Operators of conveyor galleries, mines and utility tunnels need regular rounds to find hot bearings, smoke, gas and spillage. Walking these places is slow and sometimes dangerous. They want a rail-mounted inspection robot: a self-powered carriage that hangs under an overhead rail, carries colour and thermal cameras, and reports by radio.

It is sold from a catalogue to plant operators, with a short commissioning track: a level length, a crest and a ramp to the floor. Some galleries are steep and wet. The robot must stay put there when power fails or its stop button is pressed, and a crew must be able to recover a dead one. The cameras must follow a subject all the way round without unwinding.

This is a premium product. Reliability comes before price, but tooling must suit the small volume. The maker has machining, sheet-metal, painting and assembly shops, and buys plastics, rubber, castings, forgings, gears, coatings and electronics from outside.

| Item | Target or limit |
|---|---|
| Volume | 120 a year |
| Rail section (fixed) | I, 100 high, 68 wide, web 4.5, flanges 8 mm |
| Commissioning track | M16 hanger studs; rail about 1 m above floor |
| Slope (fixed by galleries) | up to 57° |
| Vertical curves (fixed) | 600 mm radius, crest and valley |
| Level curves | 1,800 mm radius |
| Robot size | 620 long, 350 wide, 520 mm below rail |
| Robot mass | 40 kg, for two people |
| Added sensors | 2 kg |
| Top speed | at least 0.8 m/s |
| Supply | 36 V, 100 W average |
| Run time; dock charge | 5 h; within 6 h |
| Camera view | endless pan; tilt 90° each way |
| Protection | IP54 |

---

**Holding on at 57 degrees**

The slope decides the layout. I budget 34 kg for the robot, plus 2 kg of added sensors. On the ramp that pulls 36 × 9.81 × sin 57° = 296 N along the rail. I size for 310 N to leave something for rolling drag.

Driving the rollers on the lower flange would be simplest, but only 36 × 9.81 × cos 57° = 192 N presses them on. They would need a friction of 1.5. A rack would hold, but every metre of gallery rail would need one, kept clean and aligned through the bends. I therefore pinch the web between two flat friction wheels, whose grip doesn't depend on the slope.

The wheels are 120 mm across, with polyurethane moulded on aluminium hubs. Two springs give 430 N each, and I estimate that 690 N reaches each wheel after friction in the guide bushes. The tyres then need 310 / (2 × 690) = 0.225, say 0.23. Bare wet aluminium is a poor bet, so the web of bend and ramp gets a gritted coat, which the model still shows as plain paint. I expect 0.5 on it when wet, which must be tested.

Each wheel has a 200 W servo motor with a 20:1 planetary gearhead, bought as one unit with brake and encoder. It gives 11.4 N m, or 190 N at the tread, so the pair gives 380 N against 310 N. At 150 rpm the robot runs at 0.94 m/s. Each brake holds 1.3 × 20 / 0.06 = 433 N, more than the whole pull, if its tyre grips.

The clamp force must stay off the gearhead. A separate stainless shaft runs in two 6205 bearings 50 mm apart. The wheel's middle is 89.5 mm above the upper one, which carries 690 × 139.5 / 50 = 1,930 N. Above that bearing the 25 mm shaft sees 690 × 82 / 1,534 = 37 MPa. Even tripled at its sharp shoulder, that is 111 MPa, under the roughly 180 MPa that machined 304 endures when it turns under a bending load.

Both carriers ride on two 16 mm hardened rods. The left one slides to clamp, and the pair floats 10 mm each way across the deck. In a level curve of 1,800 mm the rail bows 167² / 3,600 = 7.7 mm between the bogies, and the guide rollers' play adds 0.8 mm, so the float covers it.

**Following a 600 mm bend**

A rigid carriage can't keep rollers above and below the flange through these curves. I use two bogies 334 mm apart, each free to yaw 15° and pitch 25°. Their cross pins lie 82 mm below the rail's middle, so a crest asks for asin(167 / 518) = 18.8° and a valley for 14.2°.

At a crest the rail rises 28 mm at the wheels, and the tyre clears the flat of the lower flange by 3 mm. Its corner, rounded to 3 mm, only just clears the 5 mm root beside the web. In a valley it sinks 21 mm, which leaves 3 mm over the carrier's cap and 2 mm between tyre and upper flange. These gaps are small: rail fitters must respect the radius, and put no nuts under a valley's upper flange.

On the ramp the weight acts well below the wheels' grip. If the mass centre is 200 mm lower, 296 × 200 / 334 = 177 N moves from the lower bogie to the upper, while each bogie's share is only 96 N. The lower bogie would lift off its rollers. Sprung arms therefore press two counter rollers per bogie under the flange, at 380 × 22 / 56 = 150 N each. The worst load roller then carries (96 + 177 + 300) / 2 = 287 N on the ramp. In the crest the counter rollers are pushed down by 3 mm and press harder, which makes it about 320 N. Steel guide rollers steer each bogie by the flange edges, and steel lugs reach over the flange in case a roller fails.

**Keeping dirt out of a body full of holes**

Motors, bogies and head all pass through the body, so sealing its outer skin would be hopeless. I put a closed case inside vented covers: a folded aluminium tub, an 8 mm deck and two gasketed end lids with hatches. Steel shields slide on felt over the motor slots, and a felt ring wipes the turning hood. Leads pass through glands and sealed sockets.

The covers can be light. The tray's noses curl back over themselves, so a formed sheet wouldn't leave its tool. I have it rotationally moulded as a closed body in a hard PVC plastisol, and routed open. The side shells are vacuum-formed ABS. Injection tools for parts this large wouldn't pay at 120 a year.

The same volume settles the rest. Most flat and folded metal parts are laser-cut from 5052, 6061 or stainless. Most bogie and drive parts are milled or turned from 6061, and roller axles and drive shafts are turned stainless. The camera ball is investment-cast, because its thin aluminium wall also sheds the heat of cameras and lamps. Hood and arm caps are printed in ASA and painted.

**Seeing all round**

A fixed dome would need several cameras. I use one zoom and one thermal camera in a ball that tilts inside a turning hood. A stepper drives the pan at 5:1 through a belt, and a slip ring in the hollow spindle allows endless turning. A smaller stepper tilts the ball at 4:1. Its two thin leads lie as clock springs on the tilt axis, since a second slip ring wouldn't earn its room. Neither axis has a brake, so the ball may droop when power is off.

**Power, leads and recovery**

The pack is 36 V and 20 Ah. At 100 W that is 720 / 100 = 7.2 h. Two contacts on the left shell take 5 A from the dock, about four hours plus the final taper.

The stop button opens the motor supply and, separately, the drivers' torque-off inputs, which drop the brakes. Motor leads bend to follow the float, and the two sensor leads from the bogies loop above the roof. For recovery, a site pendant lifts the brakes and shorts the motor windings while a crew slowly tows the robot by a steel lug. The clamp stays shut, and is slackened only on the level.

**The track, and building it**

The rail is 6063 extrusion. Pins keep the running flange flush at each joint, folded steel shoes hang it on the studs, and a flat-bar strut carries the ramp joint from the floor. Each end has a stop with a cellular buffer. It takes 46 J, against ½ × 36 × 0.94² = 16 J at top speed, and at the ramp's foot 296 × 0.04 = 12 J more from the weight. Motors still pushing at their peak of 540 N would add 540 × 0.04 = 22 J, which is too much in all, so the limit magnet must stop them first. The buffer isn't meant for a free run down the ramp.

Relays, converter and floor sensors go into the tub first, then the head, the shelves and the servo drivers, then the deck with drive and bogies already on it. Lids, tray, battery, end panels and shells follow. The robot rolls onto an open rail end with the clamp open; the clamp springs and the end stop come last. For service, the shells and the rear bulkhead come off, and the battery slides out through its hatch.

**Check against the brief**

- Rail, studs and track height: met. The rail's underside is 1,016 mm above the floor.
- Slope: drive force met, 380 N against 310 N, and brakes met, 866 N against 296 N. Wet grip is to be tested. A second hold, for when the tyres slip, is missed.
- Recovery: not shown yet. The tow must beat 310 N plus the shorted motors' drag, still to be worked out. The only lug is at the rear, so ramps climbing toward the nose need one in front.
- Vertical curves: the bogies follow both, with 2 mm left between tyre and upper flange in a valley. In both, the tyre's corners come right up to the web's roots, so their wear is to be tested. Level curves: met, 8.5 of 10 mm.
- Size: met. It is 554 of 620 mm long over the sensors and 316 of 350 mm wide over stop button and charge contacts. It reaches 469 mm below the rail, and 497 of 520 mm at a crest.
- Mass: 34 kg by estimate without the overspeed catch, to be weighed with it. Added sensors: 2 kg is included in the drive sums, but their mount isn't in the model yet.
- Speed: met by gearing, 0.94 against 0.8 m/s.
- Supply: met, 36 V. Run time: 7.2 h at 100 W. The average draw is to be measured, and steep routes will shorten it.
- Charge: about 4 h plus taper, to be tested.
- View: the movement is met, with endless pan and 90° of tilt each way. Clear sight upward is missed: along the rail, the tray blocks the zoom camera's axis beyond about 25°, and that of the thermal camera, which sits 37 mm higher in the ball, beyond about 17°. Will the buyer accept viewing high subjects from farther along the rail, or is a fixed upward camera at each end worth its price?
- IP54: to be tested. Volume: the processes are chosen for 120 a year, but tooling and cost are not costed.
- Detection and radio range: to be tested in a gallery. Nothing is explosion-protected, so the buyer must say whether firedamp or explosive dust occurs.

The main weakness is that two tyres are the only hold along the rail, so tyre wear and clamp springs belong on the inspection list. If they slip on a ramp, 36 kg runs down at whoever stands below, so before release the robot needs a catch that grips the rail's flange by itself, without power, as soon as it overspeeds, and lets go when a crew tows the robot uphill. Its speed trigger, the force of its jaws, its release and its room beside the rollers have still to be worked out. The catch isn't in the model that follows yet, and its grip on a wet rail is to be tested. Long descents are the other. At 0.5 m/s the ramp returns up to 148 W, and with a full pack the 50 W resistor can't take that for long. The controller then holds the descent to 0.15 m/s, which returns at most 296 × 0.15 = 44 W. A ramp of 100 m takes 11 minutes that way.

design.py (build123d, millimetres) builds the pieces and their assembly, and ends with product, the parts list, where each made piece names the folder of its shop programs. Its other words: bodies: what moves as one, the first standing still; joins: how the copies of a body hold; joints: a tree, each at 0 in the pose drawn; stops: copies that meet at the end of a range; couples: gears, screws, belts and cables; springs: their two ends; cables: drawn only; order: each copy with the way it comes from, and how far; show: about six seconds of the product at work; stands: false if it is held, hung or bolted down; mounted: what a wall, door or bench holds; yearly: how many are made in a year; spec: the ratings, loads, sizes and flows of such a product; drives: what moves each axis; tools: tool points with their payload. Part 1 of 5:

FILE: design.py
"""Rail-mounted inspection robot: two bogies, a sprung pair of friction wheels and a pan-tilt camera head."""

import math
from functools import cache

from build123d import *


# x lies across the rail and y along it; the nose is at -y. Heights count from the underside of the tray.
HANG = 700  # underside of the tray above the floor
LEAD_IN, PRESS, BEARING_FIT, SLIP, END_PLAY = 0.5, 0.02, 0.01, 0.03, 0.2

# Track: I-section 100 x 68, web 4.5
RAIL_Z, RAIL_H, RAIL_W, WEB_T, FLANGE_T, RAIL_ROOT = 316, 100, 68, 4.5, 8, 5
RAIL_JOINT, RAIL_L = 565, 700
BEND_START, BEND_R, BEND_ANGLE, BEND_TAIL = -225, 600, 57, 260  # the bend begins ahead of the front bogie
RAMP_L = 500
HANGERS = (RAIL_JOINT, RAIL_JOINT + 560)
DOWEL_D, JOINT_PIN_L, JOINT_PINS = 4, 24, [(x, 0, (FLANGE_T - RAIL_H) / 2) for x in (-24, 24)]  # they keep the running flange flush
STRUT_W, STRUT_T, STRUT_LAP, STRUT_SCREWS = 80, 12, 32, (-10, 10, 460, 480)  # from the ramp's joint
STRUT_FOOT, STRUT_R, STRUT_ANCHORS = 90, 36, [(x, 65) for x in (-22, 22)]
SPLICE_BOLTS, SPLICE_THREAD = [(x, y) for y in STRUT_SCREWS[:2] for x in (-22, 22)], 8  # from under the top flange, beside the joint's two screws
SHOE_L, SHOE_H, SHOE_T, SHOE_R, SHOE_GAP, SHOE_BOLT = 130, 56, 4, 5, 51, (15, 50)
HANGER_PIN_Z, HANGER_EYE_W, HANGER_EYE_T, HANGER_EYE_H, STUD_L = 36, 50, 30, 66, 160
END_STOP_T, END_STOP_DROP, END_STOP_FOOT, END_STOP_BOLT = 15, 150, 100, (20, 26)
BUFFER_D, BUFFER_L, BUFFER_Z = 40, 60, 199  # it takes 46 J in 40 mm; the counter roller would touch after 45
MARK_Y, MARK_D, MARK_T = 50, 6, 2  # a magnet under each length gives home and limit, about 150 before its buffer

# Tray
TRAY_W, TRAY_RUN, NOSE_R, TRAY_EDGE_R, TRAY_WALL = 254, 404, 55, 12, 3.5
TRAY_RIM, TRAY_WAIST, WAIST_Y, RIM_Y = 101, 51, 123, 181
FLOOR_PITCH = (55, 66)
FLOOR_SCREWS = [(i * FLOOR_PITCH[0], j * FLOOR_PITCH[1]) for j in range(-3, 4) for i in range(-2, 3) if abs(i) == 2 or abs(j) == 3]
WINDOW_W, WINDOW_H, WINDOW_R, WINDOW_T, WINDOW_Z = 77, 41, 4, 8, 54
BOSS_X, BOSS_D, BOSS_TIP_D, BOSS_Y, BOSS_L, BOSS_BORE = 81.5, 44, 40, 275, 29, 32
GILL_Y, GILL_PITCH, GILL_Z, GILL_L, GILL_W, GILL_ANGLE = 158, 25.5, 56, 54, 7, 52
GRILLE_D, GRILLE_SLOT, GRILLE_PITCH = 46, 3, 5.5
SPEAKER_AT, GAS_AT, MIC_AT, PROBE_AT, LAMP_AT = (-61, -143), (54, 103), (0, -161), (-59, -91), (73, -103)
MIC_D, PROBE_D, LAMP_SIZE = 15, 16, (16, 20)
NOSE_Y = TRAY_RUN / 2 + NOSE_R

# Side shells
SHELL_X, SHELL_IN, SHELL_Y = 144, 45, 234
SHELL_WALL, SIDE_T, SHELL_R, DRAFT = 3.5, 3.8, 7, 1.2  # round edges and draft for the forming tool
SHELL_TOP, SHELL_SILL, SHELL_CREASE, SHELL_EAVE = 257, 110, 203, 228
APRON_Z, APRON_Y, APRON_ROOT, APRON_IN, SILL_IN = 54, 118, 180, 128, 216
ROOF_X, ROOF_Y, CORNER_X, CORNER_Y = 127, 195, 126, 197
ROOF_EDGE, ROOF_FLARE, ROOF_BAY = 80, (229, 200), (110, 72)  # the opening in the roof
CORNER_TURN = math.degrees(math.atan2(SHELL_X - CORNER_X, SHELL_Y - CORNER_Y))
CORNER_LEAN = 16.5
STRIP_T, STRIP_EDGES, STRIP_TIP = 1, (-6, 19), [(12, 32), (33, 25)]
INSET = [(-104, 186), (-115, 158), (-57, 95), (57, 95), (115, 158), (104, 186)]
INSET_R, INSET_DEPTH, INSET_SLOPE, INSET_RIM, INSET_T = 20, 7, 14, 5, 2
SHELL_SCREWS, SHELL_BOSS_D = [(y, 72) for y in (-76.5, 76.5)], 18
PEG_X, PEG_Z = 118, 135
BUTTON_Y, BUTTON_Z, BUTTON_HOLE, BUTTON_L = 80, 214, 16.2, 20
READER_Y, READER_Z, READER_L, READER_H, READER_T, PANE_T = 128, 207, 62, 58, 7, 2
PANE_RIM = 2.5  # the housing shows as a frame round the pane
READER_SCREWS = [(i * (READER_L / 2 - 6), j * (READER_H / 2 - 6)) for i in (-1, 1) for j in (-1, 1)]
READER_FIX, READER_LEAD, READER_LEAD_D, READER_FLOOR = [(-15, -19), (15, -19)], (12, 12), 7, 2
CONTACTS, CONTACT_D, CONTACT_H, CONTACT_STUD = [(-9, 12), (12, -6)], 16, 3, 8  # on the left side
CONTACT_NUT, TAG_T = 2.2, 0.8

# End panels
PANEL_W, PANEL_T, PANEL_Z, PANEL_SCREWS = 88, 3, (108, 208), [(x, z) for x in (-39, 39) for z in (118, 190)]
PLATE_W, PLATE_H, PLATE_T, PLATE_Z = 72, 47, 1, 155
PLATE_SCREWS = [(x, PLATE_Z + z) for x in (-32.5, 32.5) for z in (-20, 20)]

# Chassis
SHEET, BEND_IN = 4, 5
TUB_W, TUB_L, TUB_BRIM, TUB_FLOOR = 240, 406, 137, TRAY_WALL + SHEET
DECK_Z, DECK_T, DECK_Y, DECK_CORNER = 200, 8, 226, (110, 190)
DECK_X, DECK_BAY = SHELL_X - SIDE_T - 0.3, (123.5, 66, 164)  # the edges back the shells on both sides of a bay for button and reader
DECK_TOP = DECK_Z + DECK_T
DECK_SCREWS = [(x, y) for x in (-131, 131) for y in (-175, -40, 40, 175)]
DECK_LEADS = {"radio": (-95, 72), "resistor": (95, -72), "odometer": (72, 105), "mark": (-72, -105)}
SHELL_SOCKET, NOSE_SOCKET, RESCUE_SOCKET, SHELL_PLUG_TURN, NOSE_PLUG_TURN = (50, 78), (84, 132), (50, -78), 12, 55
TETHER_X, TETHER_W, TETHER_T, TETHER_EYE_Y, TETHER_EYE_D = 32, 20, 5, 242, 11  # beside the buffer, and short of the end stop over the buffer's stroke
TETHER_SCREWS = [(TETHER_X, y) for y in (198, 216)]
LID_T, GASKET_T, GASKET_W, LID_LIP, LID_Z = 2, 2, 10, 18, (TRAY_WALL + 1, DECK_Z - 0.5)
LID_EAR_X, LID_EAR_Z, LID_LIP_Z = 128, 188, (16.5, 184)  # the ears cover the tub's bends under the deck
LID_Y, LID_X = TUB_L / 2 + GASKET_T, TUB_W / 2 + 0.3  # its inner faces
LID_SCREWS = [(7 - TUB_L / 2, z) for z in (30, 174)]
HATCH_W, HATCH_Z, HATCH_T, OPENING_W, OPENING_Z = 208, (92, 187), 3, 178, (102, 172)  # the opening lies just above the tray's rim
HATCH_SCREWS, HATCH_STANDOFF, HATCH_GASKET_T = [(x, z) for x in (-97, 97) for z in (121, 166)] + [(0, 181)], (7.1, 6), 6
BULKHEAD_Y, BULKHEAD_W, BULKHEAD_FOOT, BULKHEAD_LIP, BULKHEAD_SCREWS = 230, 246, 114, 22, [(-80, -214), (80, -214)]
SHELF_Z, SHELF_Y, SHELF_L, SHELF_W, SHELF_NOTCH = 82, 127, 148, 218, (2, 5)
RUNNER, RUNNER_GROOVE, RUNNER_DROP, RUNNER_L, RUNNER_Y = (12, 20), (6, SHEET + 0.3), 12, 112, 141  # widths and heights of bar and groove
RUNNER_SCREWS, SHELF_SCREW, SHELF_SCREW_L = [(y, -RUNNER_DROP / 2) for y in (-36, 36)], (0, RUNNER_GROOVE[1] / 2), 12  # from the middle of the groove's lower side
BATTERY, BATTERY_PLAY, STRAP_W, STRAP_T, STRAP_X = (172, 160, 66), 0.5, 60, 1.5, 97
BATTERY_NOTCH, BATTERY_SOCKET, BATTERY_GRIP = (46, 28, 24), (45, 66, 48), (70, 14, 30)  # socket and grip lie at the hatch
PAD, PAD_X = (28, 34, 8), 68
STRAP_SCREWS = [(x, y) for x in (-STRAP_X, STRAP_X) for y in (-20, 20)]
BATTERY_Y, BATTERY_Z, BATTERY_SHELF, BATTERY_STOP_D, BATTERY_STOP_H = 124, OPENING_Z[0] + 1, (-91, 77), 8, 20
CABLE_WAY = (19, 50)  # the battery shelf's inner corners are cut away
BATTERY_STOPS = [(x, -(BATTERY[1] + BATTERY_STOP_D) / 2) for x in (-60, 60)]
BOARD, BOARD_T, BOARD_AT, BOARD_LIFT = (90, 120), 1.6, (52, 0), 6
BOARD_PLUGS = {"pan motor": (-26, 52), "pan home": (-13, 52), "head": (7, 52), "tag reader": (29, 52), "front sensors": (-12, -52), "status lamp": (12, -52),
               "supply": (-39, 42), "contactor": (-39, 28), "stop": (-39, 12), "torque off": (-39, 0.5), "computer": (-39, -10), "CAN": (-39, -22), "odometer": (-39, -37),
               "rear sensors": (39, 28), "mark": (39, -20)}
BOARD_HOLES = [(x, y) for x in (-40, 40) for y in (-55, 55)] + [(-30, -2)]
EAR_T, EAR_OUT = 2.5, 5
COMPUTER, COMPUTER_AT = (84, 110, 28), (-55, 0)
CONVERTER, CONVERTER_AT = (60, 80, 28), (-62, 135)
CONTACTOR, CONTACTOR_AT = (36, 36, 40), (80, 162)
RELAY, RELAY_AT = (24, 30, 20), (43, 172)
FUSE, FUSE_AT, FUSE_NECK = (40, 30, 22), (-56, 86), (31, 21, 33)
RESCUE_RELAY, RESCUE_RELAYS_AT = (28, 30, 36), [(x, -64) for x in (94, -94)]
GAS = (50, 48, 26)
RADIO, RADIO_AT = (36, 60, 20), (-108, 125)
RESISTOR, RESISTOR_AT = (22, 60, 16), (108, -125)
DRIVER, DRIVER_Y, DRIVER_Z, DRIVER_PITCH = (70, 110, 28), -145, 153, 70

# Bogies; their heights count from the cross pin
BOGIE_Y, PIN_Z, PIN_D, YAW, PITCH = 167, 284, 10, 15, 25
LOAD_D, LOAD_W, LOAD_X, TYRE_T, TYRE_SQUEEZE = 54, 16, 15, 4, 0.2
TYRE_RIB = (4, 1)  # it keys a roller's tyre to its hub
LOAD_Z = RAIL_Z + FLANGE_T + LOAD_D / 2 - TYRE_SQUEEZE - PIN_Z
GUIDE_D, GUIDE_W, GUIDE_Z, GUIDE_Y, GUIDE_GAP = 30, 20, 22, 30, 0.8  # one before the post and one behind it, so that the flange steers the bogie
GUIDE_X = RAIL_W / 2 + GUIDE_GAP + GUIDE_D / 2
COUNTER_D, COUNTER_W, COUNTER_Y = 50, 34, -56
COUNTER_Z = RAIL_Z - COUNTER_D / 2 - PIN_Z
POST_IN, POST_OUT, POST_W, POST_HEAD_W, WING_Y, WING_Z = 42, 64, 32, 24, (-41, 48), (10, 20)
POST_FOOT, POST_TOP, POST_X = -34, LOAD_Z + 12, (POST_IN + POST_OUT) / 2
POST_SCREWS, POST_PINS, POST_PIN_L = [(POST_X, y) for y in (-8.5, 8.5)], [(POST_X + x, 0) for x in (-6.5, 6.5)], 16
LUG_T, LUG_TIP, LUG_Z, LUG_SCREWS = 4, 20, (46, 59), [(POST_X + x, sum(WING_Z) / 2) for x in (-5.5, 5.5)]
BASE_T, BASE_W = 10, 80
ARM_IN, ARM_OUT, ARM_R, ARM_GIVE, ARM_RISE = 21, 41, 11, 5, 3  # a crest of R600 takes 3.1 degrees of the give, a valley 2.4 of the rise
ARM_X = (ARM_IN + ARM_OUT) / 2
HEEL_Y, HEEL_W, HEEL_R = 21, 10, 2
HEEL_Z = POST_FOOT + round((HEEL_Y - HEEL_R) * math.tan(math.radians(ARM_RISE)), 1)
ARM_SPRING_Y, ARM_SPRING_D, SEAT_DEPTH, ARM_SEAT_Z, ARM_STOP_D, ARM_STOP_L = -22, 16, 3, -4, 8, 35
ARM_SPRING_WIRE, ARM_SPRING_COILS, ARM_SPRING_FREE = 3, 6, 39.2  # 380 N as fitted, 150 N at the roller
ARM_SPRING_L = ARM_SEAT_Z - POST_FOOT + SEAT_DEPTH
ARM_STOP_Z = ARM_SEAT_Z + round((ARM_SPRING_Y - 0.4 * ARM_STOP_D) * math.tan(math.radians(ARM_GIVE)), 1) - ARM_STOP_L
PICKUP = (7, 16, 10)  # odometer head and mark sensor, each on a counter arm
PICKUP_AT = (ARM_IN + PICKUP[0] / 2, COUNTER_Y + 4, COUNTER_Z + 10 + PICKUP[2] / 2)
PICKUP_LOOP_X, PICKUP_LOOP_Z = 88, (SHELL_TOP + 22, SHELL_TOP + 8)  # each lead bows out beyond its gland, and comes back above the roof
BUSH_FLANGE = 1
EAR_X, YOKE_EAR_T, YOKE_W, YOKE_Z, YOKE_T = POST_OUT + BUSH_FLANGE + END_PLAY, 8, 32, -68, 12
YOKE_SCREWS, EAR_GROOVE, EAR_LIP = [(y, YOKE_Z + YOKE_T / 2) for y in (-9, 9)], 1.5, 4
YAW_PIN_X, SWIVEL_D, SWIVEL_FLANGE, SWIVEL_FLANGE_T, SWIVEL_PCD = 50, 40, 64, 6, 52
YAW_PINS = [(YAW_PIN_X, side * round((YOKE_W + 6) / 2 / math.cos(math.radians(YAW)) + YAW_PIN_X * math.tan(math.radians(YAW)), 1)) for side in (-1, 1)]
AXLE_TAIL, AXLE_SOCKET, AXLE_SOCKET_DRILL = 12, 4, 6

# Drive; the carrier's heights count from its underside
WHEEL_D, WHEEL_W, WHEEL_Z, WHEEL_X = 120, 30, 355, 62
HUB_D, HUB_FACE_D, HUB_RECESS_D, HUB_RECESS, TYRE_CHEEK = 106, 68, 62, 10, 3
CARRIER_Z, CARRIER_W, CARRIER_L, CARRIER_H = 217, 62, 116, 72  # with its cap it stays 3 under the flange in a valley of R600
FOOT_IN, FOOT_H = 56, 28  # the foot reaches in under the rail, and spreads the bushes
SEAT_Z, BEARING_GAP, SPIGOT = 6, 35, 1  # the bearings stand 50 apart, and carry 2.8 and 1.8 times the clamp's force
CAP_L, CAP_T, CAP_BOSS, CAP_H, CAP_FIX = 70, 3, 46, 10, [(x, y) for x in (-13, 13) for y in (-28.5, 28.5)]
SHIELD, SHIELD_T, MOTOR_SLOT, WIPER_W, WIPER_T = (112, 98), 1, 84, 6, 10
GEARHEAD_PCD, GEARHEAD_PILOT, GEARHEAD_SHAFT, GEARHEAD_Z = 70, 50, 14, (5, 35)  # 60 frame with a 5 x 25 key
GEARHEAD_SCREWS = [(i * GEARHEAD_PCD / 8**0.5, j * GEARHEAD_PCD / 8**0.5) for i in (-1, 1) for j in (-1, 1)]
GEARHEAD_SCREW_Z, REGISTER_PLAY, REGISTER_DEPTH = 42, 0.4, 2.5  # the drive shaft's bore centres the gearhead before its screws are tightened
ROD_D, ROD_L, ROD_Y, ROD_Z, FLOAT = 16, 244, 44, 14, 10
BLOCK_X, BLOCK_W, BLOCK_H = WHEEL_X + CARRIER_W / 2 + 2 * BUSH_FLANGE + FLOAT, 14, 37
BLOCK_L, BLOCK_ARCH = 136, (110, 10.5)  # it bridges the shield
BLOCK_SCREWS = [(BLOCK_W / 2, side * (BLOCK_L + BLOCK_ARCH[0]) / 4) for side in (-1, 1)]
CLAMP_Z, CLAMP_POCKET, CLAMP_THREAD, CLAMP_SPRING_D, CLAMP_SPRING_L = 58, 54, 26, 20, 60
CLAMP_SPRING_WIRE, CLAMP_SPRING_COILS, CLAMP_SPRING_FREE = 3.4, 10, 74.5  # 430 N each as fitted
CLAMP_SEAT, SPRING_SEAT_T = CARRIER_W / 2 - CLAMP_POCKET, 3
SHAFT_FOOT, SHAFT_BORE_L, SHAFT_MOUTH, SHAFT_RELIEF_D, RUN_OUT_D = 3, 37, 3, 24.8, 6
WHEEL_BORE, WHEEL_KEYWAY, SHAFT_KEYWAY, SHAFT_THREAD = 20, (6, 2.8), (5, 2.3), 16
WHEEL_SEAT = WHEEL_Z + HUB_RECESS - CARRIER_Z
WHEEL_KEY_Z = WHEEL_SEAT + 9.5

# Camera head; its heights count from the tilt axis
TILT_Z, HEAD_D, HEAD_WALL, HEAD_HOLE, HOOD_H = -87, 132, 2.5, 135, 101
SLOT_W, SLOT_R, SLOT_FLARE, SLOT_CORNER, PASSAGE = 74, 67, -8, 12, 38
BALL_R, BALL_W, BALL_SIDE, FACE_Y, FACE_BLEND, BALL_SPLIT = 65, 72, 3, -50, 15, -22
ZOOM_Z, ZOOM_D, THERMAL_Z, THERMAL_D, GLASS_T = -17, 29, 20, 22, 1.5
FACE_SCREWS = [(x, z) for x in (-29, 29) for z in (33, -41)]
LAMP_Y, LAMP_Z, LAMP_PITCH, LAMP_D, LAMP_SEAT = -26, -46, 16, 11, 6  # the lamps shine along the cameras' axis; seat and recess count from their board
LAMP_RECESS, LAMP_BOARD, LAMP_ROW, LAMP_SOCKET = (46, 14, 11), (44, 19), -3, (19.5, 6.4)
LAMP_PAD_T, LAMP_GAP, BALL_GASKET_T, BALL_GAP = 1, 0.8, 1.5, 1
CAP_SCREWS = [(47, y) for y in (-31, 31)]
HOOD_SCREWS = [(0, y) for y in (-58, 58)]
FRAME_T, FRAME_Y, FRAME_H, CAMERA_SCREW_X = 2, 30, 54, 9
TRUNNION_D, TRUNNION_PCD, TRUNNION_FLANGE, TRUNNION_FLAT = 12, 24, 34, 5
CHEEK_X, CHEEK_T, CHEEK_W, CHEEK_SCREW_Y, TILT_STOP_R = 39.5, 7, 36, 6, 15.5
PULLEY_X, PULLEY_W, PLATFORM_T = 47, 9, 4
PAN_Z = TILT_Z + HOOD_H + PLATFORM_T
PAN_HUB_D, PAN_FLANGE_D, PAN_FLANGE_T, PAN_PCD, SLIP_RING_D = 44, 62, 3, 53, 15.5
BRIDGE_Z, BRIDGE_T, BRIDGE_POSTS = TUB_FLOOR + 30, 4, [(x, y) for x in (-44, 44) for y in (-66, 66)]
ROTOR_ARM_T, ROTOR_ARM_SCREWS = 1, [(0, y) for y in (21, 28)]
SLIP_RING_L, ROTOR_Z, ROTOR_FLAT = 25, 2, 3.5  # the rotor ends up in the spindle, 11 above the tilt motor, so that its leads can turn
HEAD_WIPER = (HEAD_D - 0.4, 146, 3)
PAN_HOME, PAN_TEETH, TILT_TEETH, PAN_BELT, TILT_BELT = 46, (20, 100), (16, 64), 280, 244  # GT2
NEMA = {17: (42.3, 34, 31, 3, 4.5, 24), 11: (28, 51, 23, 2.5, 2.5, 20)}  # side, length, hole pitch, thread, its depth, shaft
SHAFT_FLAT, PULLEY_HUB, BELT_SET = 2, 5, 3  # each motor slides this far to tension its belt
TILT_HOME = 25
TILT_LEAD_D, COIL_R, COIL_TURNS = 1.5, (12, 21), 2.25  # the cameras' two leads lie as clock springs, which the tilt winds a quarter turn each way
SPOOL_D, SPOOL_T, SPOOL_BORE, CLIP_AT, CLIP_SCREW, CLIP_FOOT = 48, 2, 4.5, (-11, 42), (-3, 42), 3

# Standard sizes
COARSE = {2: 0.4, 2.5: 0.45, 3: 0.5, 4: 0.7, 5: 0.8, 6: 1, 8: 1.25, 10: 1.5, 12: 1.75, 16: 2}
CLEAR = {2: 2.4, 2.5: 2.9, 3: 3.4, 4: 4.5, 5: 5.5, 6: 6.6, 8: 9, 12: 13}
CORE = {2: 1.6, 2.5: 2.05, 3: 2.5, 4: 3.3, 5: 4.2, 6: 5, 8: 6.8, 16: 14}
CAP_HEAD = {2: 3.8, 2.5: 4.5, 3: 5.5, 4: 7, 5: 8.5, 6: 10, 8: 13}
HEXAGON = {6: 10, 8: 13, 10: 16, 12: 18, 16: 24}
BEARING = {608: (8, 22, 7, 12.5), 6002: (15, 32, 9, 20.4), 6205: (25, 52, 15, 33.6), 6801: (12, 21, 5, 14.9), 6805: (25, 37, 7, 28.8)}
CIRCLIP = {8: (7.6, 0.8, 1.5, 3.2), 12: (11.5, 1, 2.1, 3.3), 25: (23.9, 1.2, 3, 4.4)}  # groove, thickness, width, lug
CLINCH_HOLE = 4.2  # M3
# M12 and M8 connectors to IEC 61076-2
SOCKET = {12: (16, 1.5, 15, 20, 4), 8: (10, 0.75, 12, 13, 3)}  # panel thread, its pitch and length, flange and its height
PLUG = {12: (8.5, 20, 14, 19, 26, 29), 8: (6.5, 10, 11, 12.5, 19, 24)}  # thread's length, ring and its height, body, height and length of its arm
SOCKET_CUPS = 4

UP, DOWN, RIGHT, LEFT, FRONT, BACK = Rot(0, 0, 0), Rot(180, 0, 0), Rot(0, 90, 0), Rot(0, -90, 0), Rot(90, 0, 0), Rot(-90, 0, 0)
ON_FOOT = (Align.CENTER, Align.CENTER, Align.MIN)
HANGING = (Align.CENTER, Align.CENTER, Align.MAX)


def pitch_r(teeth):
    return teeth / math.pi


def belt_centres(length, teeth):
    """The distance between two GT2 pulleys that a belt of this length gives."""
    b = length - sum(teeth)
    return (b + math.sqrt(b * b - 8 * (pitch_r(teeth[1]) - pitch_r(teeth[0])) ** 2)) / 4


PAN_MOTOR_Y = -round(belt_centres(PAN_BELT, PAN_TEETH), 1)
TILT_MOTOR_Z = round(belt_centres(TILT_BELT, TILT_TEETH), 1)


def circle(d, count, start=0):
    return [(d / 2 * math.cos(a), d / 2 * math.sin(a)) for a in (math.radians(start + k * 360 / count) for k in range(count))]


def square(pitch):
    return [(i * pitch / 2, j * pitch / 2) for i in (-1, 1) for j in (-1, 1)]


def ears(size, at=(0, 0)):
    """The two fixing holes of a bought module."""
    return [(at[0], at[1] + j * (size[1] / 2 + EAR_OUT)) for j in (-1, 1)]


def outline(points, radius=0):
    """A closed outline; a point may carry its own corner radius."""
    with BuildSketch() as sketch:
        with BuildLine():
            Polyline(*[p[:2] for p in points], close=True)
        make_face()
        for p in points:
            if r := (p[2] if len(p) > 2 else radius):
                fillet(sketch.vertices().sort_by_distance((*p[:2], 0))[0], r)
    face = sketch.sketch.face()
    return face if face.normal_at().Z > 0 else -face


def folded(points, t, r):
    """The section of bent sheet along its middle line."""
    middle, sides = [Vector(*p) for p in points], []
    for side in (1, -1):
        row = []
        for k, p in enumerate(middle):
            a = (p - middle[k - 1]).normalized() if k else (middle[1] - p).normalized()
            b = (middle[k + 1] - p).normalized() if k < len(middle) - 1 else a
            q = p + Vector(-a.Y - b.Y, a.X + b.X) * (side * t / 2 / (1 + a.dot(b)))
            turn = a.cross(b).Z * side
            row.append((q.X, q.Y, 0 if abs(turn) < 1e-9 else r if turn > 0 else r + t))
        sides.append(row)
    return outline(sides[0] + sides[1][::-1])


def stepped(steps, start=0, lead=LEAD_IN):
    """Half the section of a stepped shaft or bore, from (diameter, where it ends); both ends get the lead-in."""
    points, z = [], start
    for d, end in steps:
        points += [(d / 2, z), (d / 2, end)]
        z = end
    (r0, z0), (r1, z1) = points[0], points[-1]
    ends = [(r0 - lead, z0), (r0, z0 + abs(lead))], [(r1, z1 - abs(lead)), (r1 - lead, z1)]
    return ends[0] + points[1:-1] + ends[1] if lead else points


def turned(outside, bore=None, start=0, lead=LEAD_IN):
    """A round piece about z."""
    if isinstance(bore, (int, float)):
        bore = [(bore, outside[-1][1])]
    inner = stepped(bore, start, -lead) if bore else [(0, start), (0, outside[-1][1])]
    with BuildPart() as piece:
        with BuildSketch(Plane.XZ):
            add(outline(stepped(outside, start, lead) + inner[::-1]))
        revolve(axis=Axis.Z)
    return piece.part


def hole(d, depth, head=0, head_depth=0):
    """The room of a hole that goes down from z = 0, with a counterbore if a head is given."""
    return turned([(d, -head_depth), (head, 0)] if head else [(d, 0)], start=-depth, lead=0)


def tapped(d, depth, pitches=3):
    """The room of a blind tapped hole, whose core hole goes so many pitches deeper."""
    return turned([(CORE[d], -depth), (d, 0)], start=-depth - pitches * COARSE[d], lead=0)


def sunk(d, depth):
    """The room of a countersunk hole for ISO 10642."""
    top, r = 1.12 * d, CLEAR[d] / 2
    with BuildPart() as room:
        with BuildSketch(Plane.XZ):
            add(outline([(0, 0), (top, 0), (r, r - top), (r, -depth), (0, -depth)]))
        revolve(axis=Axis.Z)
    return room.part


def seat(d, depth, through=False):
    """The room of a close bore with its lead-in."""
    r, c = d / 2, LEAD_IN
    foot = [(r, c - depth), (r + c, -depth)] if through else [(r, -depth)]
    with BuildPart() as room:
        with BuildSketch(Plane.XZ):
            add(outline([(0, 0), (r + c, 0), (r, -c), *foot, (0, -depth)]))
        revolve(axis=Axis.Z)
    return room.part


def at(room, places, way=UP):
    """Copies of a room at these points, opening toward way."""
    return [Pos(*p) * way * room for p in places]


# ---------------------------------------------------------------- standard parts


@cache
def make_screw(kind, d, length):
    with BuildPart() as screw:
        top = {"cap": d, "button": 0.55 * d, "sunk": 0, "hex": 0.65 * d, "tapping": 0.8 * d}[kind]
        Cylinder(d / 2, length, align=HANGING)
        chamfer(screw.edges().sort_by(Axis.Z)[0], 0.1 * d)
        if kind == "cap":
            Cylinder(CAP_HEAD[d] / 2, top, align=ON_FOOT)
            chamfer(screw.edges().sort_by(Axis.Z)[-1], 0.1 * d)
        elif kind == "sunk":
            Cone(d / 2, 1.12 * d, 0.62 * d, align=HANGING)
        elif kind == "hex":
            with BuildSketch():
                RegularPolygon(HEXAGON[d] / 2, 6, major_radius=False)
            extrude(amount=top)
        else:
            Cylinder(0.95 * d if d < 6 else 0.875 * d, top, align=ON_FOOT)
            fillet(screw.edges().sort_by(Axis.Z)[-1], 0.45 * d)
        if kind != "hex":
            with BuildSketch(Plane.XY.offset(top)):
                RegularPolygon((0.4 if kind == "cap" else 0.31) * d, 6, major_radius=False)
            extrude(amount=-0.45 * d, mode=Mode.SUBTRACT)
    return screw.part


@cache
def make_nut(d, flats, height, collar=0):
    with BuildPart() as nut:
        with BuildSketch():
            RegularPolygon(flats / 2, 6, major_radius=False)
        extrude(amount=height)
        if collar:
            Cylinder(0.47 * flats, height + collar, align=ON_FOOT)
        Hole(d / 2)
    return nut.part


@cache
def make_ring(bore, d, length):
    """Washer, shim, spacer, pane or the room of a coil spring."""
    return turned([(d, length)], bore, lead=0)


@cache
def make_dowel(d, length):
    return turned([(d, length)], lead=0.1 * d)


@cache
def make_inner_ring(number):
    bore, d, w, shoulder = BEARING[number]
    return turned([(shoulder, w)], bore, lead=0)


@cache
def make_outer_ring(number):
    """The outer ring with balls and seals, which lie a little back."""
    bore, d, w, shoulder = BEARING[number]
    rim = d - (shoulder - bore)
    return turned([(d, w)], [(rim, 0.3), (shoulder + 0.1, w - 0.3), (rim, w)], lead=0)


@cache
def make_circlip(d):
    """DIN 471."""
    groove, t, width, lug = CIRCLIP[d]
    with BuildPart() as ring:
        with BuildSketch():
            with Locations((0, 0.2 * width)):
                Circle(groove / 2 + 0.8 * width)
            with Locations((0, -groove / 2 - lug)):
                Rectangle(2.6 * lug, lug + 1, align=(Align.CENTER, Align.MIN))
            Circle(groove / 2 + lug, mode=Mode.INTERSECT)
            Circle(groove / 2, mode=Mode.SUBTRACT)
            Rectangle(0.7 * lug, d, align=(Align.CENTER, Align.MAX), mode=Mode.SUBTRACT)
        extrude(amount=t)
    return ring.part


def make_bore_circlip():
    """DIN 472, 32 x 1.2."""
    with BuildPart() as ring:
        with BuildSketch():
            Circle(33.7 / 2)
            with Locations((0, -0.5)):
                Circle(14.2, mode=Mode.SUBTRACT)
            Rectangle(7, 20, align=(Align.CENTER, Align.MAX), mode=Mode.SUBTRACT)
        extrude(amount=1.2)
    return ring.part


def make_key(side, length):
    """DIN 6885 A."""
    with BuildPart() as key:
        with BuildSketch():
            SlotOverall(length, side)
        extrude(amount=side)
    return key.part


def make_bush(d, length):
    """Flanged composite bush; the flange's back lies on z = 0."""
    return turned([(d + 2, 0), (d + 8, BUSH_FLANGE)], d + 0.04, start=BUSH_FLANGE - length, lead=0)


def make_shaft_seal():
    """25 x 40 x 7, open side down."""
    with BuildPart() as seal:
        with BuildSketch(Plane.XZ):
            add(outline([(20, 0), (20, 7), (14, 7), (13.9, 5), (12.5, 2), (14, 0.4), (15, 0.4), (14.5, 5), (18, 5), (18, 0)]))
        revolve(axis=Axis.Z)
    return seal.part


def make_clinch_nut():
    """M3."""
    return turned([(CLINCH_HOLE, 0), (6.35, 1.5)], 3, start=-0.9, lead=0)


def make_plug(d, length):
    """A rubber plug for a hole of this diameter; its head lies on z = 0."""
    return turned([(d + 0.2, 0), (d + 3, 1)], start=-length, lead=0.3)


def make_gland():
    """M12 x 1.5."""
    with BuildPart() as gland:
        add(turned([(12, 5.5), (16.7, 17), (14, 22)], start=-8))
        with BuildSketch():
            RegularPolygon(15 / 2, 6, major_radius=False)
        extrude(amount=3.5)
        Hole(6.5 / 2)
    return gland.part


def make_socket(size):
    """The panel's face lies on z = 0."""
    thread, _, length, flange, rise = SOCKET[size]
    with BuildPart() as socket:
        add(turned([(thread - 4, -length), (thread, 0), (flange, rise)], start=-length - SOCKET_CUPS))
        add(at(hole(size, PLUG[size][0] + 0.5), [(0, 0, rise)]), mode=Mode.SUBTRACT)
    return socket.part


def make_angled_plug(size):
    """The socket's mouth lies on z = 0, and the leads leave along +x."""
    depth, ring, ring_h, body, height, arm = PLUG[size]
    with BuildPart() as plug:
        add(turned([(size, 0), (ring, ring_h), (body, height + body / 2)], start=-depth))
        add(Pos(0, 0, height) * RIGHT * turned([(body - 2, arm - 8), (body - 4, arm)]))
    return plug.part


def make_socket_cap():
    depth, ring, *_ = PLUG[12]
    return turned([(12, 0), (ring - 4, 8)], start=-depth)


def make_clamp_collar():
    """M25 x 1.5; it is run down by hand, and locked by the screw across its slit, whose head faces +y."""
    with BuildPart() as collar:
        add(turned([(45, 12)], 25))
        Box(25, 1.5, 12, align=(Align.MAX, Align.CENTER, Align.MIN), mode=Mode.SUBTRACT)
        seat_of_head = Pos(-17.5, 5, 6) * BACK
        add(seat_of_head * make_ring(0, 9.5, 20), mode=Mode.SUBTRACT)
        add(seat_of_head * make_screw("cap", 5, 14))
    return collar.part


def make_set_screw(d, length):
    with BuildPart() as screw:
        Cylinder(d / 2, length, align=HANGING)
        chamfer(screw.edges().sort_by(Axis.Z)[0], 0.1 * d)
        with BuildSketch():
            RegularPolygon(d / 4, 6, major_radius=False)
        extrude(amount=-d / 2, mode=Mode.SUBTRACT)
    return screw.part


# ---------------------------------------------------------------- track


def rail_points():
    a, b, c = RAIL_W / 2, WEB_T / 2, RAIL_H / 2
    half = [(a, -c, 1), (a, FLANGE_T - c, 1), (b, FLANGE_T - c, RAIL_ROOT), (b, c - FLANGE_T, RAIL_ROOT), (a, c - FLANGE_T, 1), (a, c, 1)]
    return half + [(-x, -z, r) for x, z, r in half]


def flange_holes(places, z=RAIL_H / 2):
    return at(hole(CLEAR[6], FLANGE_T), [(x, y, z) for x, y in places])


SHOE_BOLTS = [(x, y) for x in (-SHOE_BOLT[0], SHOE_BOLT[0]) for y in (-SHOE_BOLT[1], SHOE_BOLT[1])]
END_STOP_BOLTS = [(x, END_STOP_BOLT[1]) for x in (-END_STOP_BOLT[0], END_STOP_BOLT[0])]
BEND_RUN = RAIL_JOINT - BEND_START
BEND_END = Pos(0, -BEND_RUN, -BEND_R) * Rot(BEND_ANGLE, 0, 0) * Pos(0, -BEND_TAIL, BEND_R) * Rot(0, 0, 180)  # its y runs on down the ramp
MARKS = [(side * PICKUP_AT[0], MARK_Y, -RAIL_H / 2) for side in (-1, 1)]


def strut_holes(places):
    """Tapped over the web; they end in its root."""
    return at(turned([(CORE[6], -FLANGE_T), (6, 0)], start=-FLANGE_T - 1.6, lead=0), [(0, y, RAIL_H / 2) for y in places])


def rail_length(length, mark, fixings):
    """A straight length, from its joint with the bend to its end stop."""
    with BuildPart() as rail:
        with BuildSketch(Plane.XZ):
            add(outline(rail_points()))
        extrude(amount=-length)
        stop = [(x, length - END_STOP_FOOT + y) for x, y in END_STOP_BOLTS]
        add(fixings + flange_holes(stop, FLANGE_T - RAIL_H / 2), mode=Mode.SUBTRACT)
        add(at(hole(DOWEL_D - PRESS, JOINT_PIN_L / 2), JOINT_PINS, FRONT) + at(hole(MARK_D + 0.1, MARK_T), [mark], DOWN), mode=Mode.SUBTRACT)
    return rail.part


def make_rail():
    return rail_length(RAIL_L, MARKS[0], flange_holes([(x, h - RAIL_JOINT + y) for h in HANGERS for x, y in SHOE_BOLTS if h + y > RAIL_JOINT]))


def make_ramp():
    return rail_length(RAMP_L, MARKS[1], strut_holes(STRUT_SCREWS[1:]) + flange_holes(SPLICE_BOLTS[2:]))


def make_rail_bend():
    pins = at(hole(DOWEL_D + 0.2, JOINT_PIN_L / 2 + 2), JOINT_PINS, BACK)
    with BuildPart() as rail:
        with BuildSketch(Plane.XZ.offset(BEND_RUN)) as section:
            add(outline(rail_points()))
        extrude(amount=-BEND_RUN)
        pivot = Axis((0, -BEND_RUN, -BEND_R), (1, 0, 0))
        revolve(section.sketch, pivot, BEND_ANGLE)
        extrude(section.sketch.rotate(pivot, BEND_ANGLE), BEND_TAIL)
        add(flange_holes([p for p in SHOE_BOLTS if p[1] < 0]) + pins, mode=Mode.SUBTRACT)
        add([BEND_END * room for room in pins + strut_holes(STRUT_SCREWS[:1]) + flange_holes(SPLICE_BOLTS[:2])], mode=Mode.SUBTRACT)
    return rail.part


STRUT_AT = BEND_END * Pos(0, 0, (RAIL_H + STRUT_T) / 2)
STRUT_L = (HANG + RAIL_Z + RAIL_H / 2 + STRUT_AT.position.Z - STRUT_T / 2) / math.sin(math.radians(BEND_ANGLE))


def make_strut():
    """It splices bend and ramp, and carries both; two M8 anchors hold its bent foot to the floor"""
    foot = Pos(0, STRUT_L, 0) * Rot(BEND_ANGLE, 0, 0)
    toe = (foot * Pos(0, STRUT_FOOT, 0)).position
    with BuildPart() as strut:
        with BuildSketch(Plane.YZ):
            add(folded([(-STRUT_LAP, 0), (STRUT_L, 0), (toe.Y, toe.Z)], STRUT_T, STRUT_R))
        extrude(amount=STRUT_W / 2, both=True)
        add(at(hole(CLEAR[6], STRUT_T), [(0, y, STRUT_T / 2) for y in STRUT_SCREWS]), mode=Mode.SUBTRACT)
        add(at(tapped(6, SPLICE_THREAD, 1.5), [(x, y, -STRUT_T / 2) for x, y in SPLICE_BOLTS], DOWN), mode=Mode.SUBTRACT)
        add([foot * Pos(x, y, STRUT_T / 2) * hole(CLEAR[8], STRUT_T) for x, y in STRUT_ANCHORS], mode=Mode.SUBTRACT)
    return strut.part


SHOE_FOLD = [(x * (SHOE_GAP + SHOE_T) / 2, z) for x, z in ((-1, SHOE_H), (-1, SHOE_T / 2), (1, SHOE_T / 2), (1, SHOE_H))]


def make_hanger_shoe():
    """It carries the rail, and splices the two lengths at their joint. The bolt's lock nut is only run up to it, so that the eye can swing."""
    with BuildPart() as shoe:
        with BuildSketch(Plane.XZ):
            add(folded(SHOE_FOLD, SHOE_T, SHOE_R))
        extrude(amount=SHOE_L / 2, both=True)
        with BuildSketch(Plane.YZ):
            add(outline([(SHOE_L / 2, 0), (SHOE_L / 2, 14), (18, SHOE_H), (-18, SHOE_H), (-SHOE_L / 2, 14), (-SHOE_L / 2, 0)]))
        extrude(amount=RAIL_W, both=True, mode=Mode.INTERSECT)
        add(at(hole(CLEAR[6], SHOE_T), [(x, y, SHOE_T) for x, y in SHOE_BOLTS]), mode=Mode.SUBTRACT)
        add(at(hole(CLEAR[12], RAIL_W), [(RAIL_W / 2, 0, HANGER_PIN_Z)], RIGHT), mode=Mode.SUBTRACT)
    return shoe.part


def make_hanger_eye():
    with BuildPart() as eye:
        with Locations((0, 0, -16)):
            Box(HANGER_EYE_W, HANGER_EYE_T, HANGER_EYE_H, align=ON_FOOT)
        add(at(hole(CLEAR[12], HANGER_EYE_W), [(HANGER_EYE_W / 2, 0, 0)], RIGHT), mode=Mode.SUBTRACT)
        add(at(tapped(16, 28), [(0, 0, HANGER_EYE_H - 16)]), mode=Mode.SUBTRACT)
    return eye.part


def make_end_stop():
    """A length of angle; its foot lies on z = 0, and its face on y = 0."""
    t = END_STOP_T
    with BuildPart() as stop:
        with BuildSketch(Plane.YZ):
            add(outline([(0, 0), (END_STOP_FOOT, 0), (END_STOP_FOOT, t), (t, t), (t, END_STOP_DROP), (0, END_STOP_DROP)]))
        extrude(amount=RAIL_W / 2, both=True)
        add(at(hole(CLEAR[6], t), [(x, y, t) for x, y in END_STOP_BOLTS]), mode=Mode.SUBTRACT)
        add(at(hole(8, t), [(0, 0, RAIL_Z - BUFFER_Z)], FRONT), mode=Mode.SUBTRACT)
    return stop.part


def make_buffer():
    return turned([(8, 0), (BUFFER_D, BUFFER_L)], start=-20, lead=0)


# ---------------------------------------------------------------- tray and shells


@cache
def tray_body(wall=0):
    """The closed moulding from which the tray is cut, or the room inside it."""
    with BuildPart() as body:
        with BuildSketch(Plane.YZ):
            with Locations((0, NOSE_R)):
                SlotCenterToCenter(TRAY_RUN, 2 * (NOSE_R - wall))
        extrude(amount=TRAY_W / 2 - wall, both=True)
        fillet([e for f in body.faces().filter_by(Axis.X) for e in f.edges()], TRAY_EDGE_R - wall)
    return body.part


def tray_top_cut():
    """All above the rim, seen from the side."""
    half = [(WAIST_Y, TRAY_WAIST, 15), (RIM_Y, TRAY_RIM, 15), (NOSE_Y + 20, TRAY_RIM), (NOSE_Y + 20, 2 * NOSE_R + 20)]
    return outline(half + [(-p[0], *p[1:]) for p in half[::-1]])


def gills():
    with BuildSketch() as slots:
        for end in (-1, 1):
            with Locations([(end * (GILL_Y + k * GILL_PITCH), GILL_Z) for k in range(3)]):
                SlotOverall(GILL_L, GILL_W, rotation=end * GILL_ANGLE)
    return slots.sketch


def floor_openings():
    with BuildSketch() as openings:
        Circle(HEAD_HOLE / 2)
        for x, y in (SPEAKER_AT, GAS_AT):
            for across in (k * GRILLE_PITCH - 3.5 * GRILLE_PITCH for k in range(8)):
                with Locations((x, y + across)):
                    SlotOverall(round(2 * math.sqrt(GRILLE_D**2 / 4 - across**2)), GRILLE_SLOT)
        for place, d in ((MIC_AT, MIC_D), (PROBE_AT, PROBE_D)):
            with Locations(place):
                Circle(d / 2 + 0.5)
        with Locations(LAMP_AT):
            RectangleRounded(LAMP_SIZE[0] + 1, LAMP_SIZE[1] + 1, 2)
    return openings.sketch


def nose_openings():
    with BuildSketch() as openings:
        with Locations((0, WINDOW_Z)):
            RectangleRounded(WINDOW_W + 0.2, WINDOW_H + 0.2, WINDOW_R + 0.1)
            with Locations((-BOSS_X, 0), (BOSS_X, 0)):
                Circle(BOSS_D / 2 + 0.1)
    return openings.sketch


def make_tray():
    with BuildPart() as tray:
        add(tray_body())
        add(tray_body(TRAY_WALL), mode=Mode.SUBTRACT)
        with BuildSketch(Plane.YZ):
            add(tray_top_cut())
            add(gills())
        extrude(amount=TRAY_W, both=True, mode=Mode.SUBTRACT)
        with BuildSketch(Plane.XZ):
            add(nose_openings())
        extrude(amount=NOSE_Y + 1, both=True, mode=Mode.SUBTRACT)
        extrude(floor_openings(), TRAY_WALL, dir=(0, 0, 1), mode=Mode.SUBTRACT)
        add(at(sunk(3, TRAY_WALL), [(x, y, 0) for x, y in FLOOR_SCREWS], DOWN), mode=Mode.SUBTRACT)
    return tray.part


def make_sensor_boss():
    """Its tip lies on z = 0."""
    with BuildPart() as boss:
        with BuildSketch(Plane.XZ):
            r, bore = BOSS_D / 2, BOSS_BORE / 2 + 0.05
            add(outline([(bore, 0), (BOSS_TIP_D / 2, 0), (r, NOSE_Y - BOSS_Y), (r, -BOSS_L), (bore, -BOSS_L)]))
        revolve(axis=Axis.Z)
    return boss.part


def make_ultrasonic_sensor():
    return turned([(12, -22), (BOSS_BORE, 0), (BOSS_TIP_D, 2)], start=-28, lead=LEAD_IN)


def make_end_window():
    with BuildPart() as window:
        with BuildSketch():
            RectangleRounded(WINDOW_W, WINDOW_H, WINDOW_R)
        extrude(amount=WINDOW_T)
    return window.part


def make_range_sensor():
    with BuildPart() as sensor:
        Box(56, 26, 16, align=HANGING)
        fillet(sensor.edges().filter_by(Axis.Z), 4)
        with Locations((-13, 0), (13, 0)):
            Hole(9, 2)
    return sensor.part


def corner_facet(end):
    """The plane of the shell's upright corner facet, with its origin in the middle of the crease."""
    middle = ((SHELL_X + CORNER_X) / 2, end * (SHELL_Y + CORNER_Y) / 2, SHELL_CREASE)
    return Pos(*middle) * Rot(0, 0, end * CORNER_TURN)


@cache
def shell_body(wall=0, inner=SHELL_IN - 10):
    """The outside of a side shell from x = inner outward, or the room inside it."""
    def ring(x):
        grow = (ROOF_X - x) * math.tan(math.radians(DRAFT)) - SHELL_R
        half = [(APRON_Y, APRON_Z), (APRON_ROOT, SHELL_SILL), (SHELL_Y, SHELL_SILL), (SHELL_Y, SHELL_CREASE), (ROOF_Y, SHELL_TOP)]
        flat = outline(half + [(-y, z) for y, z in half[::-1]]).outer_wire().offset_2d(grow, Kind.INTERSECTION)
        return Plane.YZ.offset(x) * flat

    with BuildPart() as core:
        add(Solid.make_loft([ring(inner - 10), ring(SHELL_X - SHELL_R)], ruled=True))
        facets = [Plane((SHELL_X, 0, SHELL_EAVE), z_dir=(SHELL_TOP - SHELL_EAVE, 0, SHELL_X - ROOF_X))]
        facets += [Plane(corner_facet(end) * Rot(0, 90 - lean, 0)) for end in (-1, 1) for lean in (0, CORNER_LEAN)]
        for facet in facets:
            split(bisect_by=facet.offset(-SHELL_R), keep=Keep.BOTTOM)
        offset(amount=SHELL_R - wall, kind=Kind.ARC)
        split(bisect_by=Plane.YZ.offset(inner), keep=Keep.TOP)
    return core.part


def roof_cut():
    """The roof's opening for bogies and drive, seen from above."""
    half = [(ROOF_BAY[0], ROOF_BAY[1], 10), (ROOF_EDGE, ROOF_BAY[1] + 30, 10), (ROOF_EDGE, ROOF_FLARE[1], 10), (2 * SHELL_IN - ROOF_EDGE, 2 * ROOF_FLARE[0] - ROOF_FLARE[1])]
    return outline(half + [(p[0], -p[1], *p[2:]) for p in half[::-1]])


def sill_cut():
    """The underside's opening for tray and chassis, seen from above."""
    return outline([(0, -SILL_IN), (APRON_IN, -SILL_IN, 10), (APRON_IN, SILL_IN, 10), (0, SILL_IN)])


def inset_outline(grow=0):
    face = outline(INSET, INSET_R)
    return Face(face.outer_wire().offset_2d(grow)) if grow else face


def shell_openings():
    with BuildSketch() as openings:
        add(inset_outline())
        with Locations((BUTTON_Y, BUTTON_Z)):
            Circle(BUTTON_HOLE / 2)
        with Locations((READER_Y, READER_Z)):
            with Locations(READER_LEAD):
                Circle(READER_LEAD_D / 2)
            with Locations(READER_FIX):
                Circle(CLEAR[3] / 2)
    return openings.sketch

def make_side_shell():
    with BuildPart() as shell:
        add(shell_body(0, SHELL_IN))
        add(shell_body(SHELL_WALL).split(Plane.YZ.offset(SHELL_X - SIDE_T), Keep.BOTTOM), mode=Mode.SUBTRACT)
        extrude(Pos(0, 0, SHELL_CREASE) * roof_cut(), SHELL_TOP, dir=(0, 0, 1), mode=Mode.SUBTRACT)
        extrude(sill_cut(), SHELL_SILL + 10, dir=(0, 0, 1), mode=Mode.SUBTRACT)
        extrude(Plane.YZ.offset(SHELL_X - SIDE_T - 1) * shell_openings(), 10, dir=(1, 0, 0), mode=Mode.SUBTRACT)
        add(at(sunk(4, SIDE_T), [(SHELL_X, y, z) for y, z in SHELL_SCREWS], RIGHT), mode=Mode.SUBTRACT)
        add(at(hole(8, 10), [(PEG_X, -SHELL_Y - 2, PEG_Z)], FRONT), mode=Mode.SUBTRACT)
    return shell.part


def inset_body(wall):
    """The dish's hollow, grown by wall."""
    shift = wall * math.tan(math.atan2(INSET_DEPTH, INSET_SLOPE) / 2)
    rings = [Pos(0, 0, -wall - depth) * inset_outline(shift - step).outer_wire() for depth, step in ((0, 0), (INSET_DEPTH, INSET_SLOPE))]
    return Solid.make_loft(rings, ruled=True)


def make_side_inset():
    """A shallow dish whose rim lies behind the shell's window."""
    with BuildPart() as dish:
        extrude(inset_outline(INSET_RIM), INSET_T, dir=(0, 0, -1))
        add(inset_body(INSET_T))
        add(inset_body(0), mode=Mode.SUBTRACT)
    return dish.part


STRIP_KNEE, STRIP_TOP = STRIP_T / 2 * math.tan(math.radians(CORNER_LEAN / 2)), STRIP_TIP[0][1] + 1
STRIP_FOLD = [(STRIP_T / 2, SHELL_SILL + 3 - SHELL_CREASE), (STRIP_T / 2, STRIP_KNEE),
              (STRIP_T / 2 - STRIP_TOP * math.sin(math.radians(CORNER_LEAN)), STRIP_KNEE + STRIP_TOP * math.cos(math.radians(CORNER_LEAN)))]


def make_corner_strip():
    """It covers the corner facet, and follows it over the crease."""
    (near, far), wide = STRIP_EDGES, STRIP_TIP[1][0] + 5
    with BuildPart() as strip:
        with BuildSketch(Plane.XZ.offset(-near)):
            add(folded(STRIP_FOLD, STRIP_T, SHELL_R))
        extrude(amount=near - wide)
        with BuildSketch(Plane(Rot(0, -CORNER_LEAN, 0) * Location(Plane.YZ))):
            add(outline([(near, 1), *STRIP_TIP, (far, 1), (far, -120), (wide + 1, -120), (wide + 1, 40), (near - 1, 40), (near - 1, 1)]))
        extrude(amount=40, both=True, mode=Mode.SUBTRACT)
    return strip.part


def make_mirrored_strip():
    return mirror(make_corner_strip(), Plane.XZ)


SHELL_BOSS_L = SHELL_X - SIDE_T - TUB_W / 2


def make_shell_boss():
    """The screw clamps the shell onto it; its glue only keeps it in place when the shell is off."""
    return turned([(SHELL_BOSS_D, SHELL_BOSS_L)], CLEAR[4])


def reader_pocket():
    with BuildSketch(Plane.XY.offset(READER_FLOOR)) as pocket:
        with Locations((0, 4)):
            RectangleRounded(READER_L - 16, READER_H - 20, 4)
    return pocket.sketch.face()


def make_reader_housing():
    """Plastic, so that it neither damps the reader's field nor joins the charge contacts; its floor is open under their nuts."""
    pocket = reader_pocket()
    with BuildPart() as housing:
        with BuildSketch():
            RectangleRounded(READER_L, READER_H, 3)
        extrude(amount=READER_T)
        extrude(pocket, READER_T, mode=Mode.SUBTRACT)
        for d, places in ((2.5, READER_SCREWS), (3, READER_FIX), (READER_LEAD_D, [READER_LEAD]), (10, CONTACTS)):
            with Locations(places):
                Hole(d / 2)
    return housing.part


def make_reader_pane():
    with BuildPart() as pane:
        with BuildSketch():
            RectangleRounded(READER_L - 2 * PANE_RIM, READER_H - 2 * PANE_RIM, 3)
            with Locations(READER_SCREWS):
                Circle(CLEAR[2.5] / 2, mode=Mode.SUBTRACT)
        extrude(amount=PANE_T)
    return pane.part


def make_contact_pane():
    with BuildPart() as pane:
        add(make_reader_pane())
        with Locations(CONTACTS):
            Hole(CLEAR[4] / 2)
    return pane.part


def make_charge_contact():
    """The dock's sprung shoe rides up its rim; M4 stud."""
    r = CONTACT_D / 2
    with BuildPart() as contact:
        with BuildSketch(Plane.XZ):
            add(outline([(0, -CONTACT_STUD), (1.6, -CONTACT_STUD), (2, 0.4 - CONTACT_STUD), (2, 0), (r, 0), (r, CONTACT_H / 2), (r - CONTACT_H, CONTACT_H), (0, CONTACT_H)]))
        revolve(axis=Axis.Z)
    return contact.part


def make_ring_tag():
    """Its barrel lies along +x."""
    with BuildPart() as tag:
        with BuildSketch():
            Circle(8 / 2)
            Rectangle(8, 3, align=(Align.MIN, Align.CENTER))
            Circle(4.3 / 2, mode=Mode.SUBTRACT)
        extrude(amount=TAG_T)
        add(Pos(6, 0, TAG_T / 2) * RIGHT * make_ring(0, 3.3, 4.8))
    return tag.part


def make_coil_module():
    with BuildPart() as module:
        with BuildSketch():
            RectangleRounded(READER_L - 18, READER_H - 22, 4)
        extrude(amount=2)
        add(make_ring(14, 32, 4))
    return module.part


def make_panel_button(head_d, rise):
    """A button for a 16 mm panel hole; the panel's face lies on z = 0."""
    return turned([(16, 0), (20, 3), (12, rise - 6), (head_d, rise)], start=-BUTTON_L, lead=1)


def make_end_panel():
    with BuildPart() as panel:
        with BuildSketch():
            with Locations((0, sum(PANEL_Z) / 2)):
                RectangleRounded(PANEL_W, PANEL_Z[1] - PANEL_Z[0], 2)
            for d, places in ((CLEAR[4], PANEL_SCREWS), (2, PLATE_SCREWS)):
                with Locations(places):
                    Circle(d / 2, mode=Mode.SUBTRACT)
        extrude(amount=PANEL_T)
    return panel.part


def make_name_plate():
    with BuildPart() as plate:
        with BuildSketch():
            with Locations((0, PLATE_Z)):
                RectangleRounded(PLATE_W, PLATE_H, 2)
            with Locations(PLATE_SCREWS):
                Circle(CLEAR[2] / 2, mode=Mode.SUBTRACT)
        extrude(amount=PLATE_T)
    return plate.part


# ---------------------------------------------------------------- chassis

TUB_HALF = [((TUB_W - SHEET) / 2, TRAY_WALL + SHEET / 2), ((TUB_W - SHEET) / 2, DECK_Z - SHEET / 2), (TUB_BRIM, DECK_Z - SHEET / 2)]
TUB_FOLD = [(-x, z) for x, z in TUB_HALF[::-1]] + TUB_HALF
FLOOR_MODULES = [(CONVERTER, CONVERTER_AT), (CONTACTOR, CONTACTOR_AT), (GAS, GAS_AT), (RELAY, RELAY_AT), *[(RESCUE_RELAY, place) for place in RESCUE_RELAYS_AT]]
DECK_MODULES = [(RADIO, RADIO_AT), (RESISTOR, RESISTOR_AT), (FUSE, FUSE_AT)]
DECK_SOCKETS = {size: [(side * x, side * y) for side in (1, -1)] + more for size, (x, y), more in ((12, SHELL_SOCKET, [RESCUE_SOCKET]), (8, NOSE_SOCKET, []))}
RUNNER_X, RUNNERS_AT = TUB_W / 2 - SHEET, [(-RUNNER_Y, SHELF_Z - SHEET), (RUNNER_Y, BATTERY_Z - SHEET)]
WALL_SCREWS = [(y + u, z + v) for y, z in RUNNERS_AT for u, v in (*RUNNER_SCREWS, SHELF_SCREW)]
DRIVER_SCREWS = [(DRIVER_Y + y, DRIVER_Z) for y in (-DRIVER_PITCH / 2, DRIVER_PITCH / 2)]
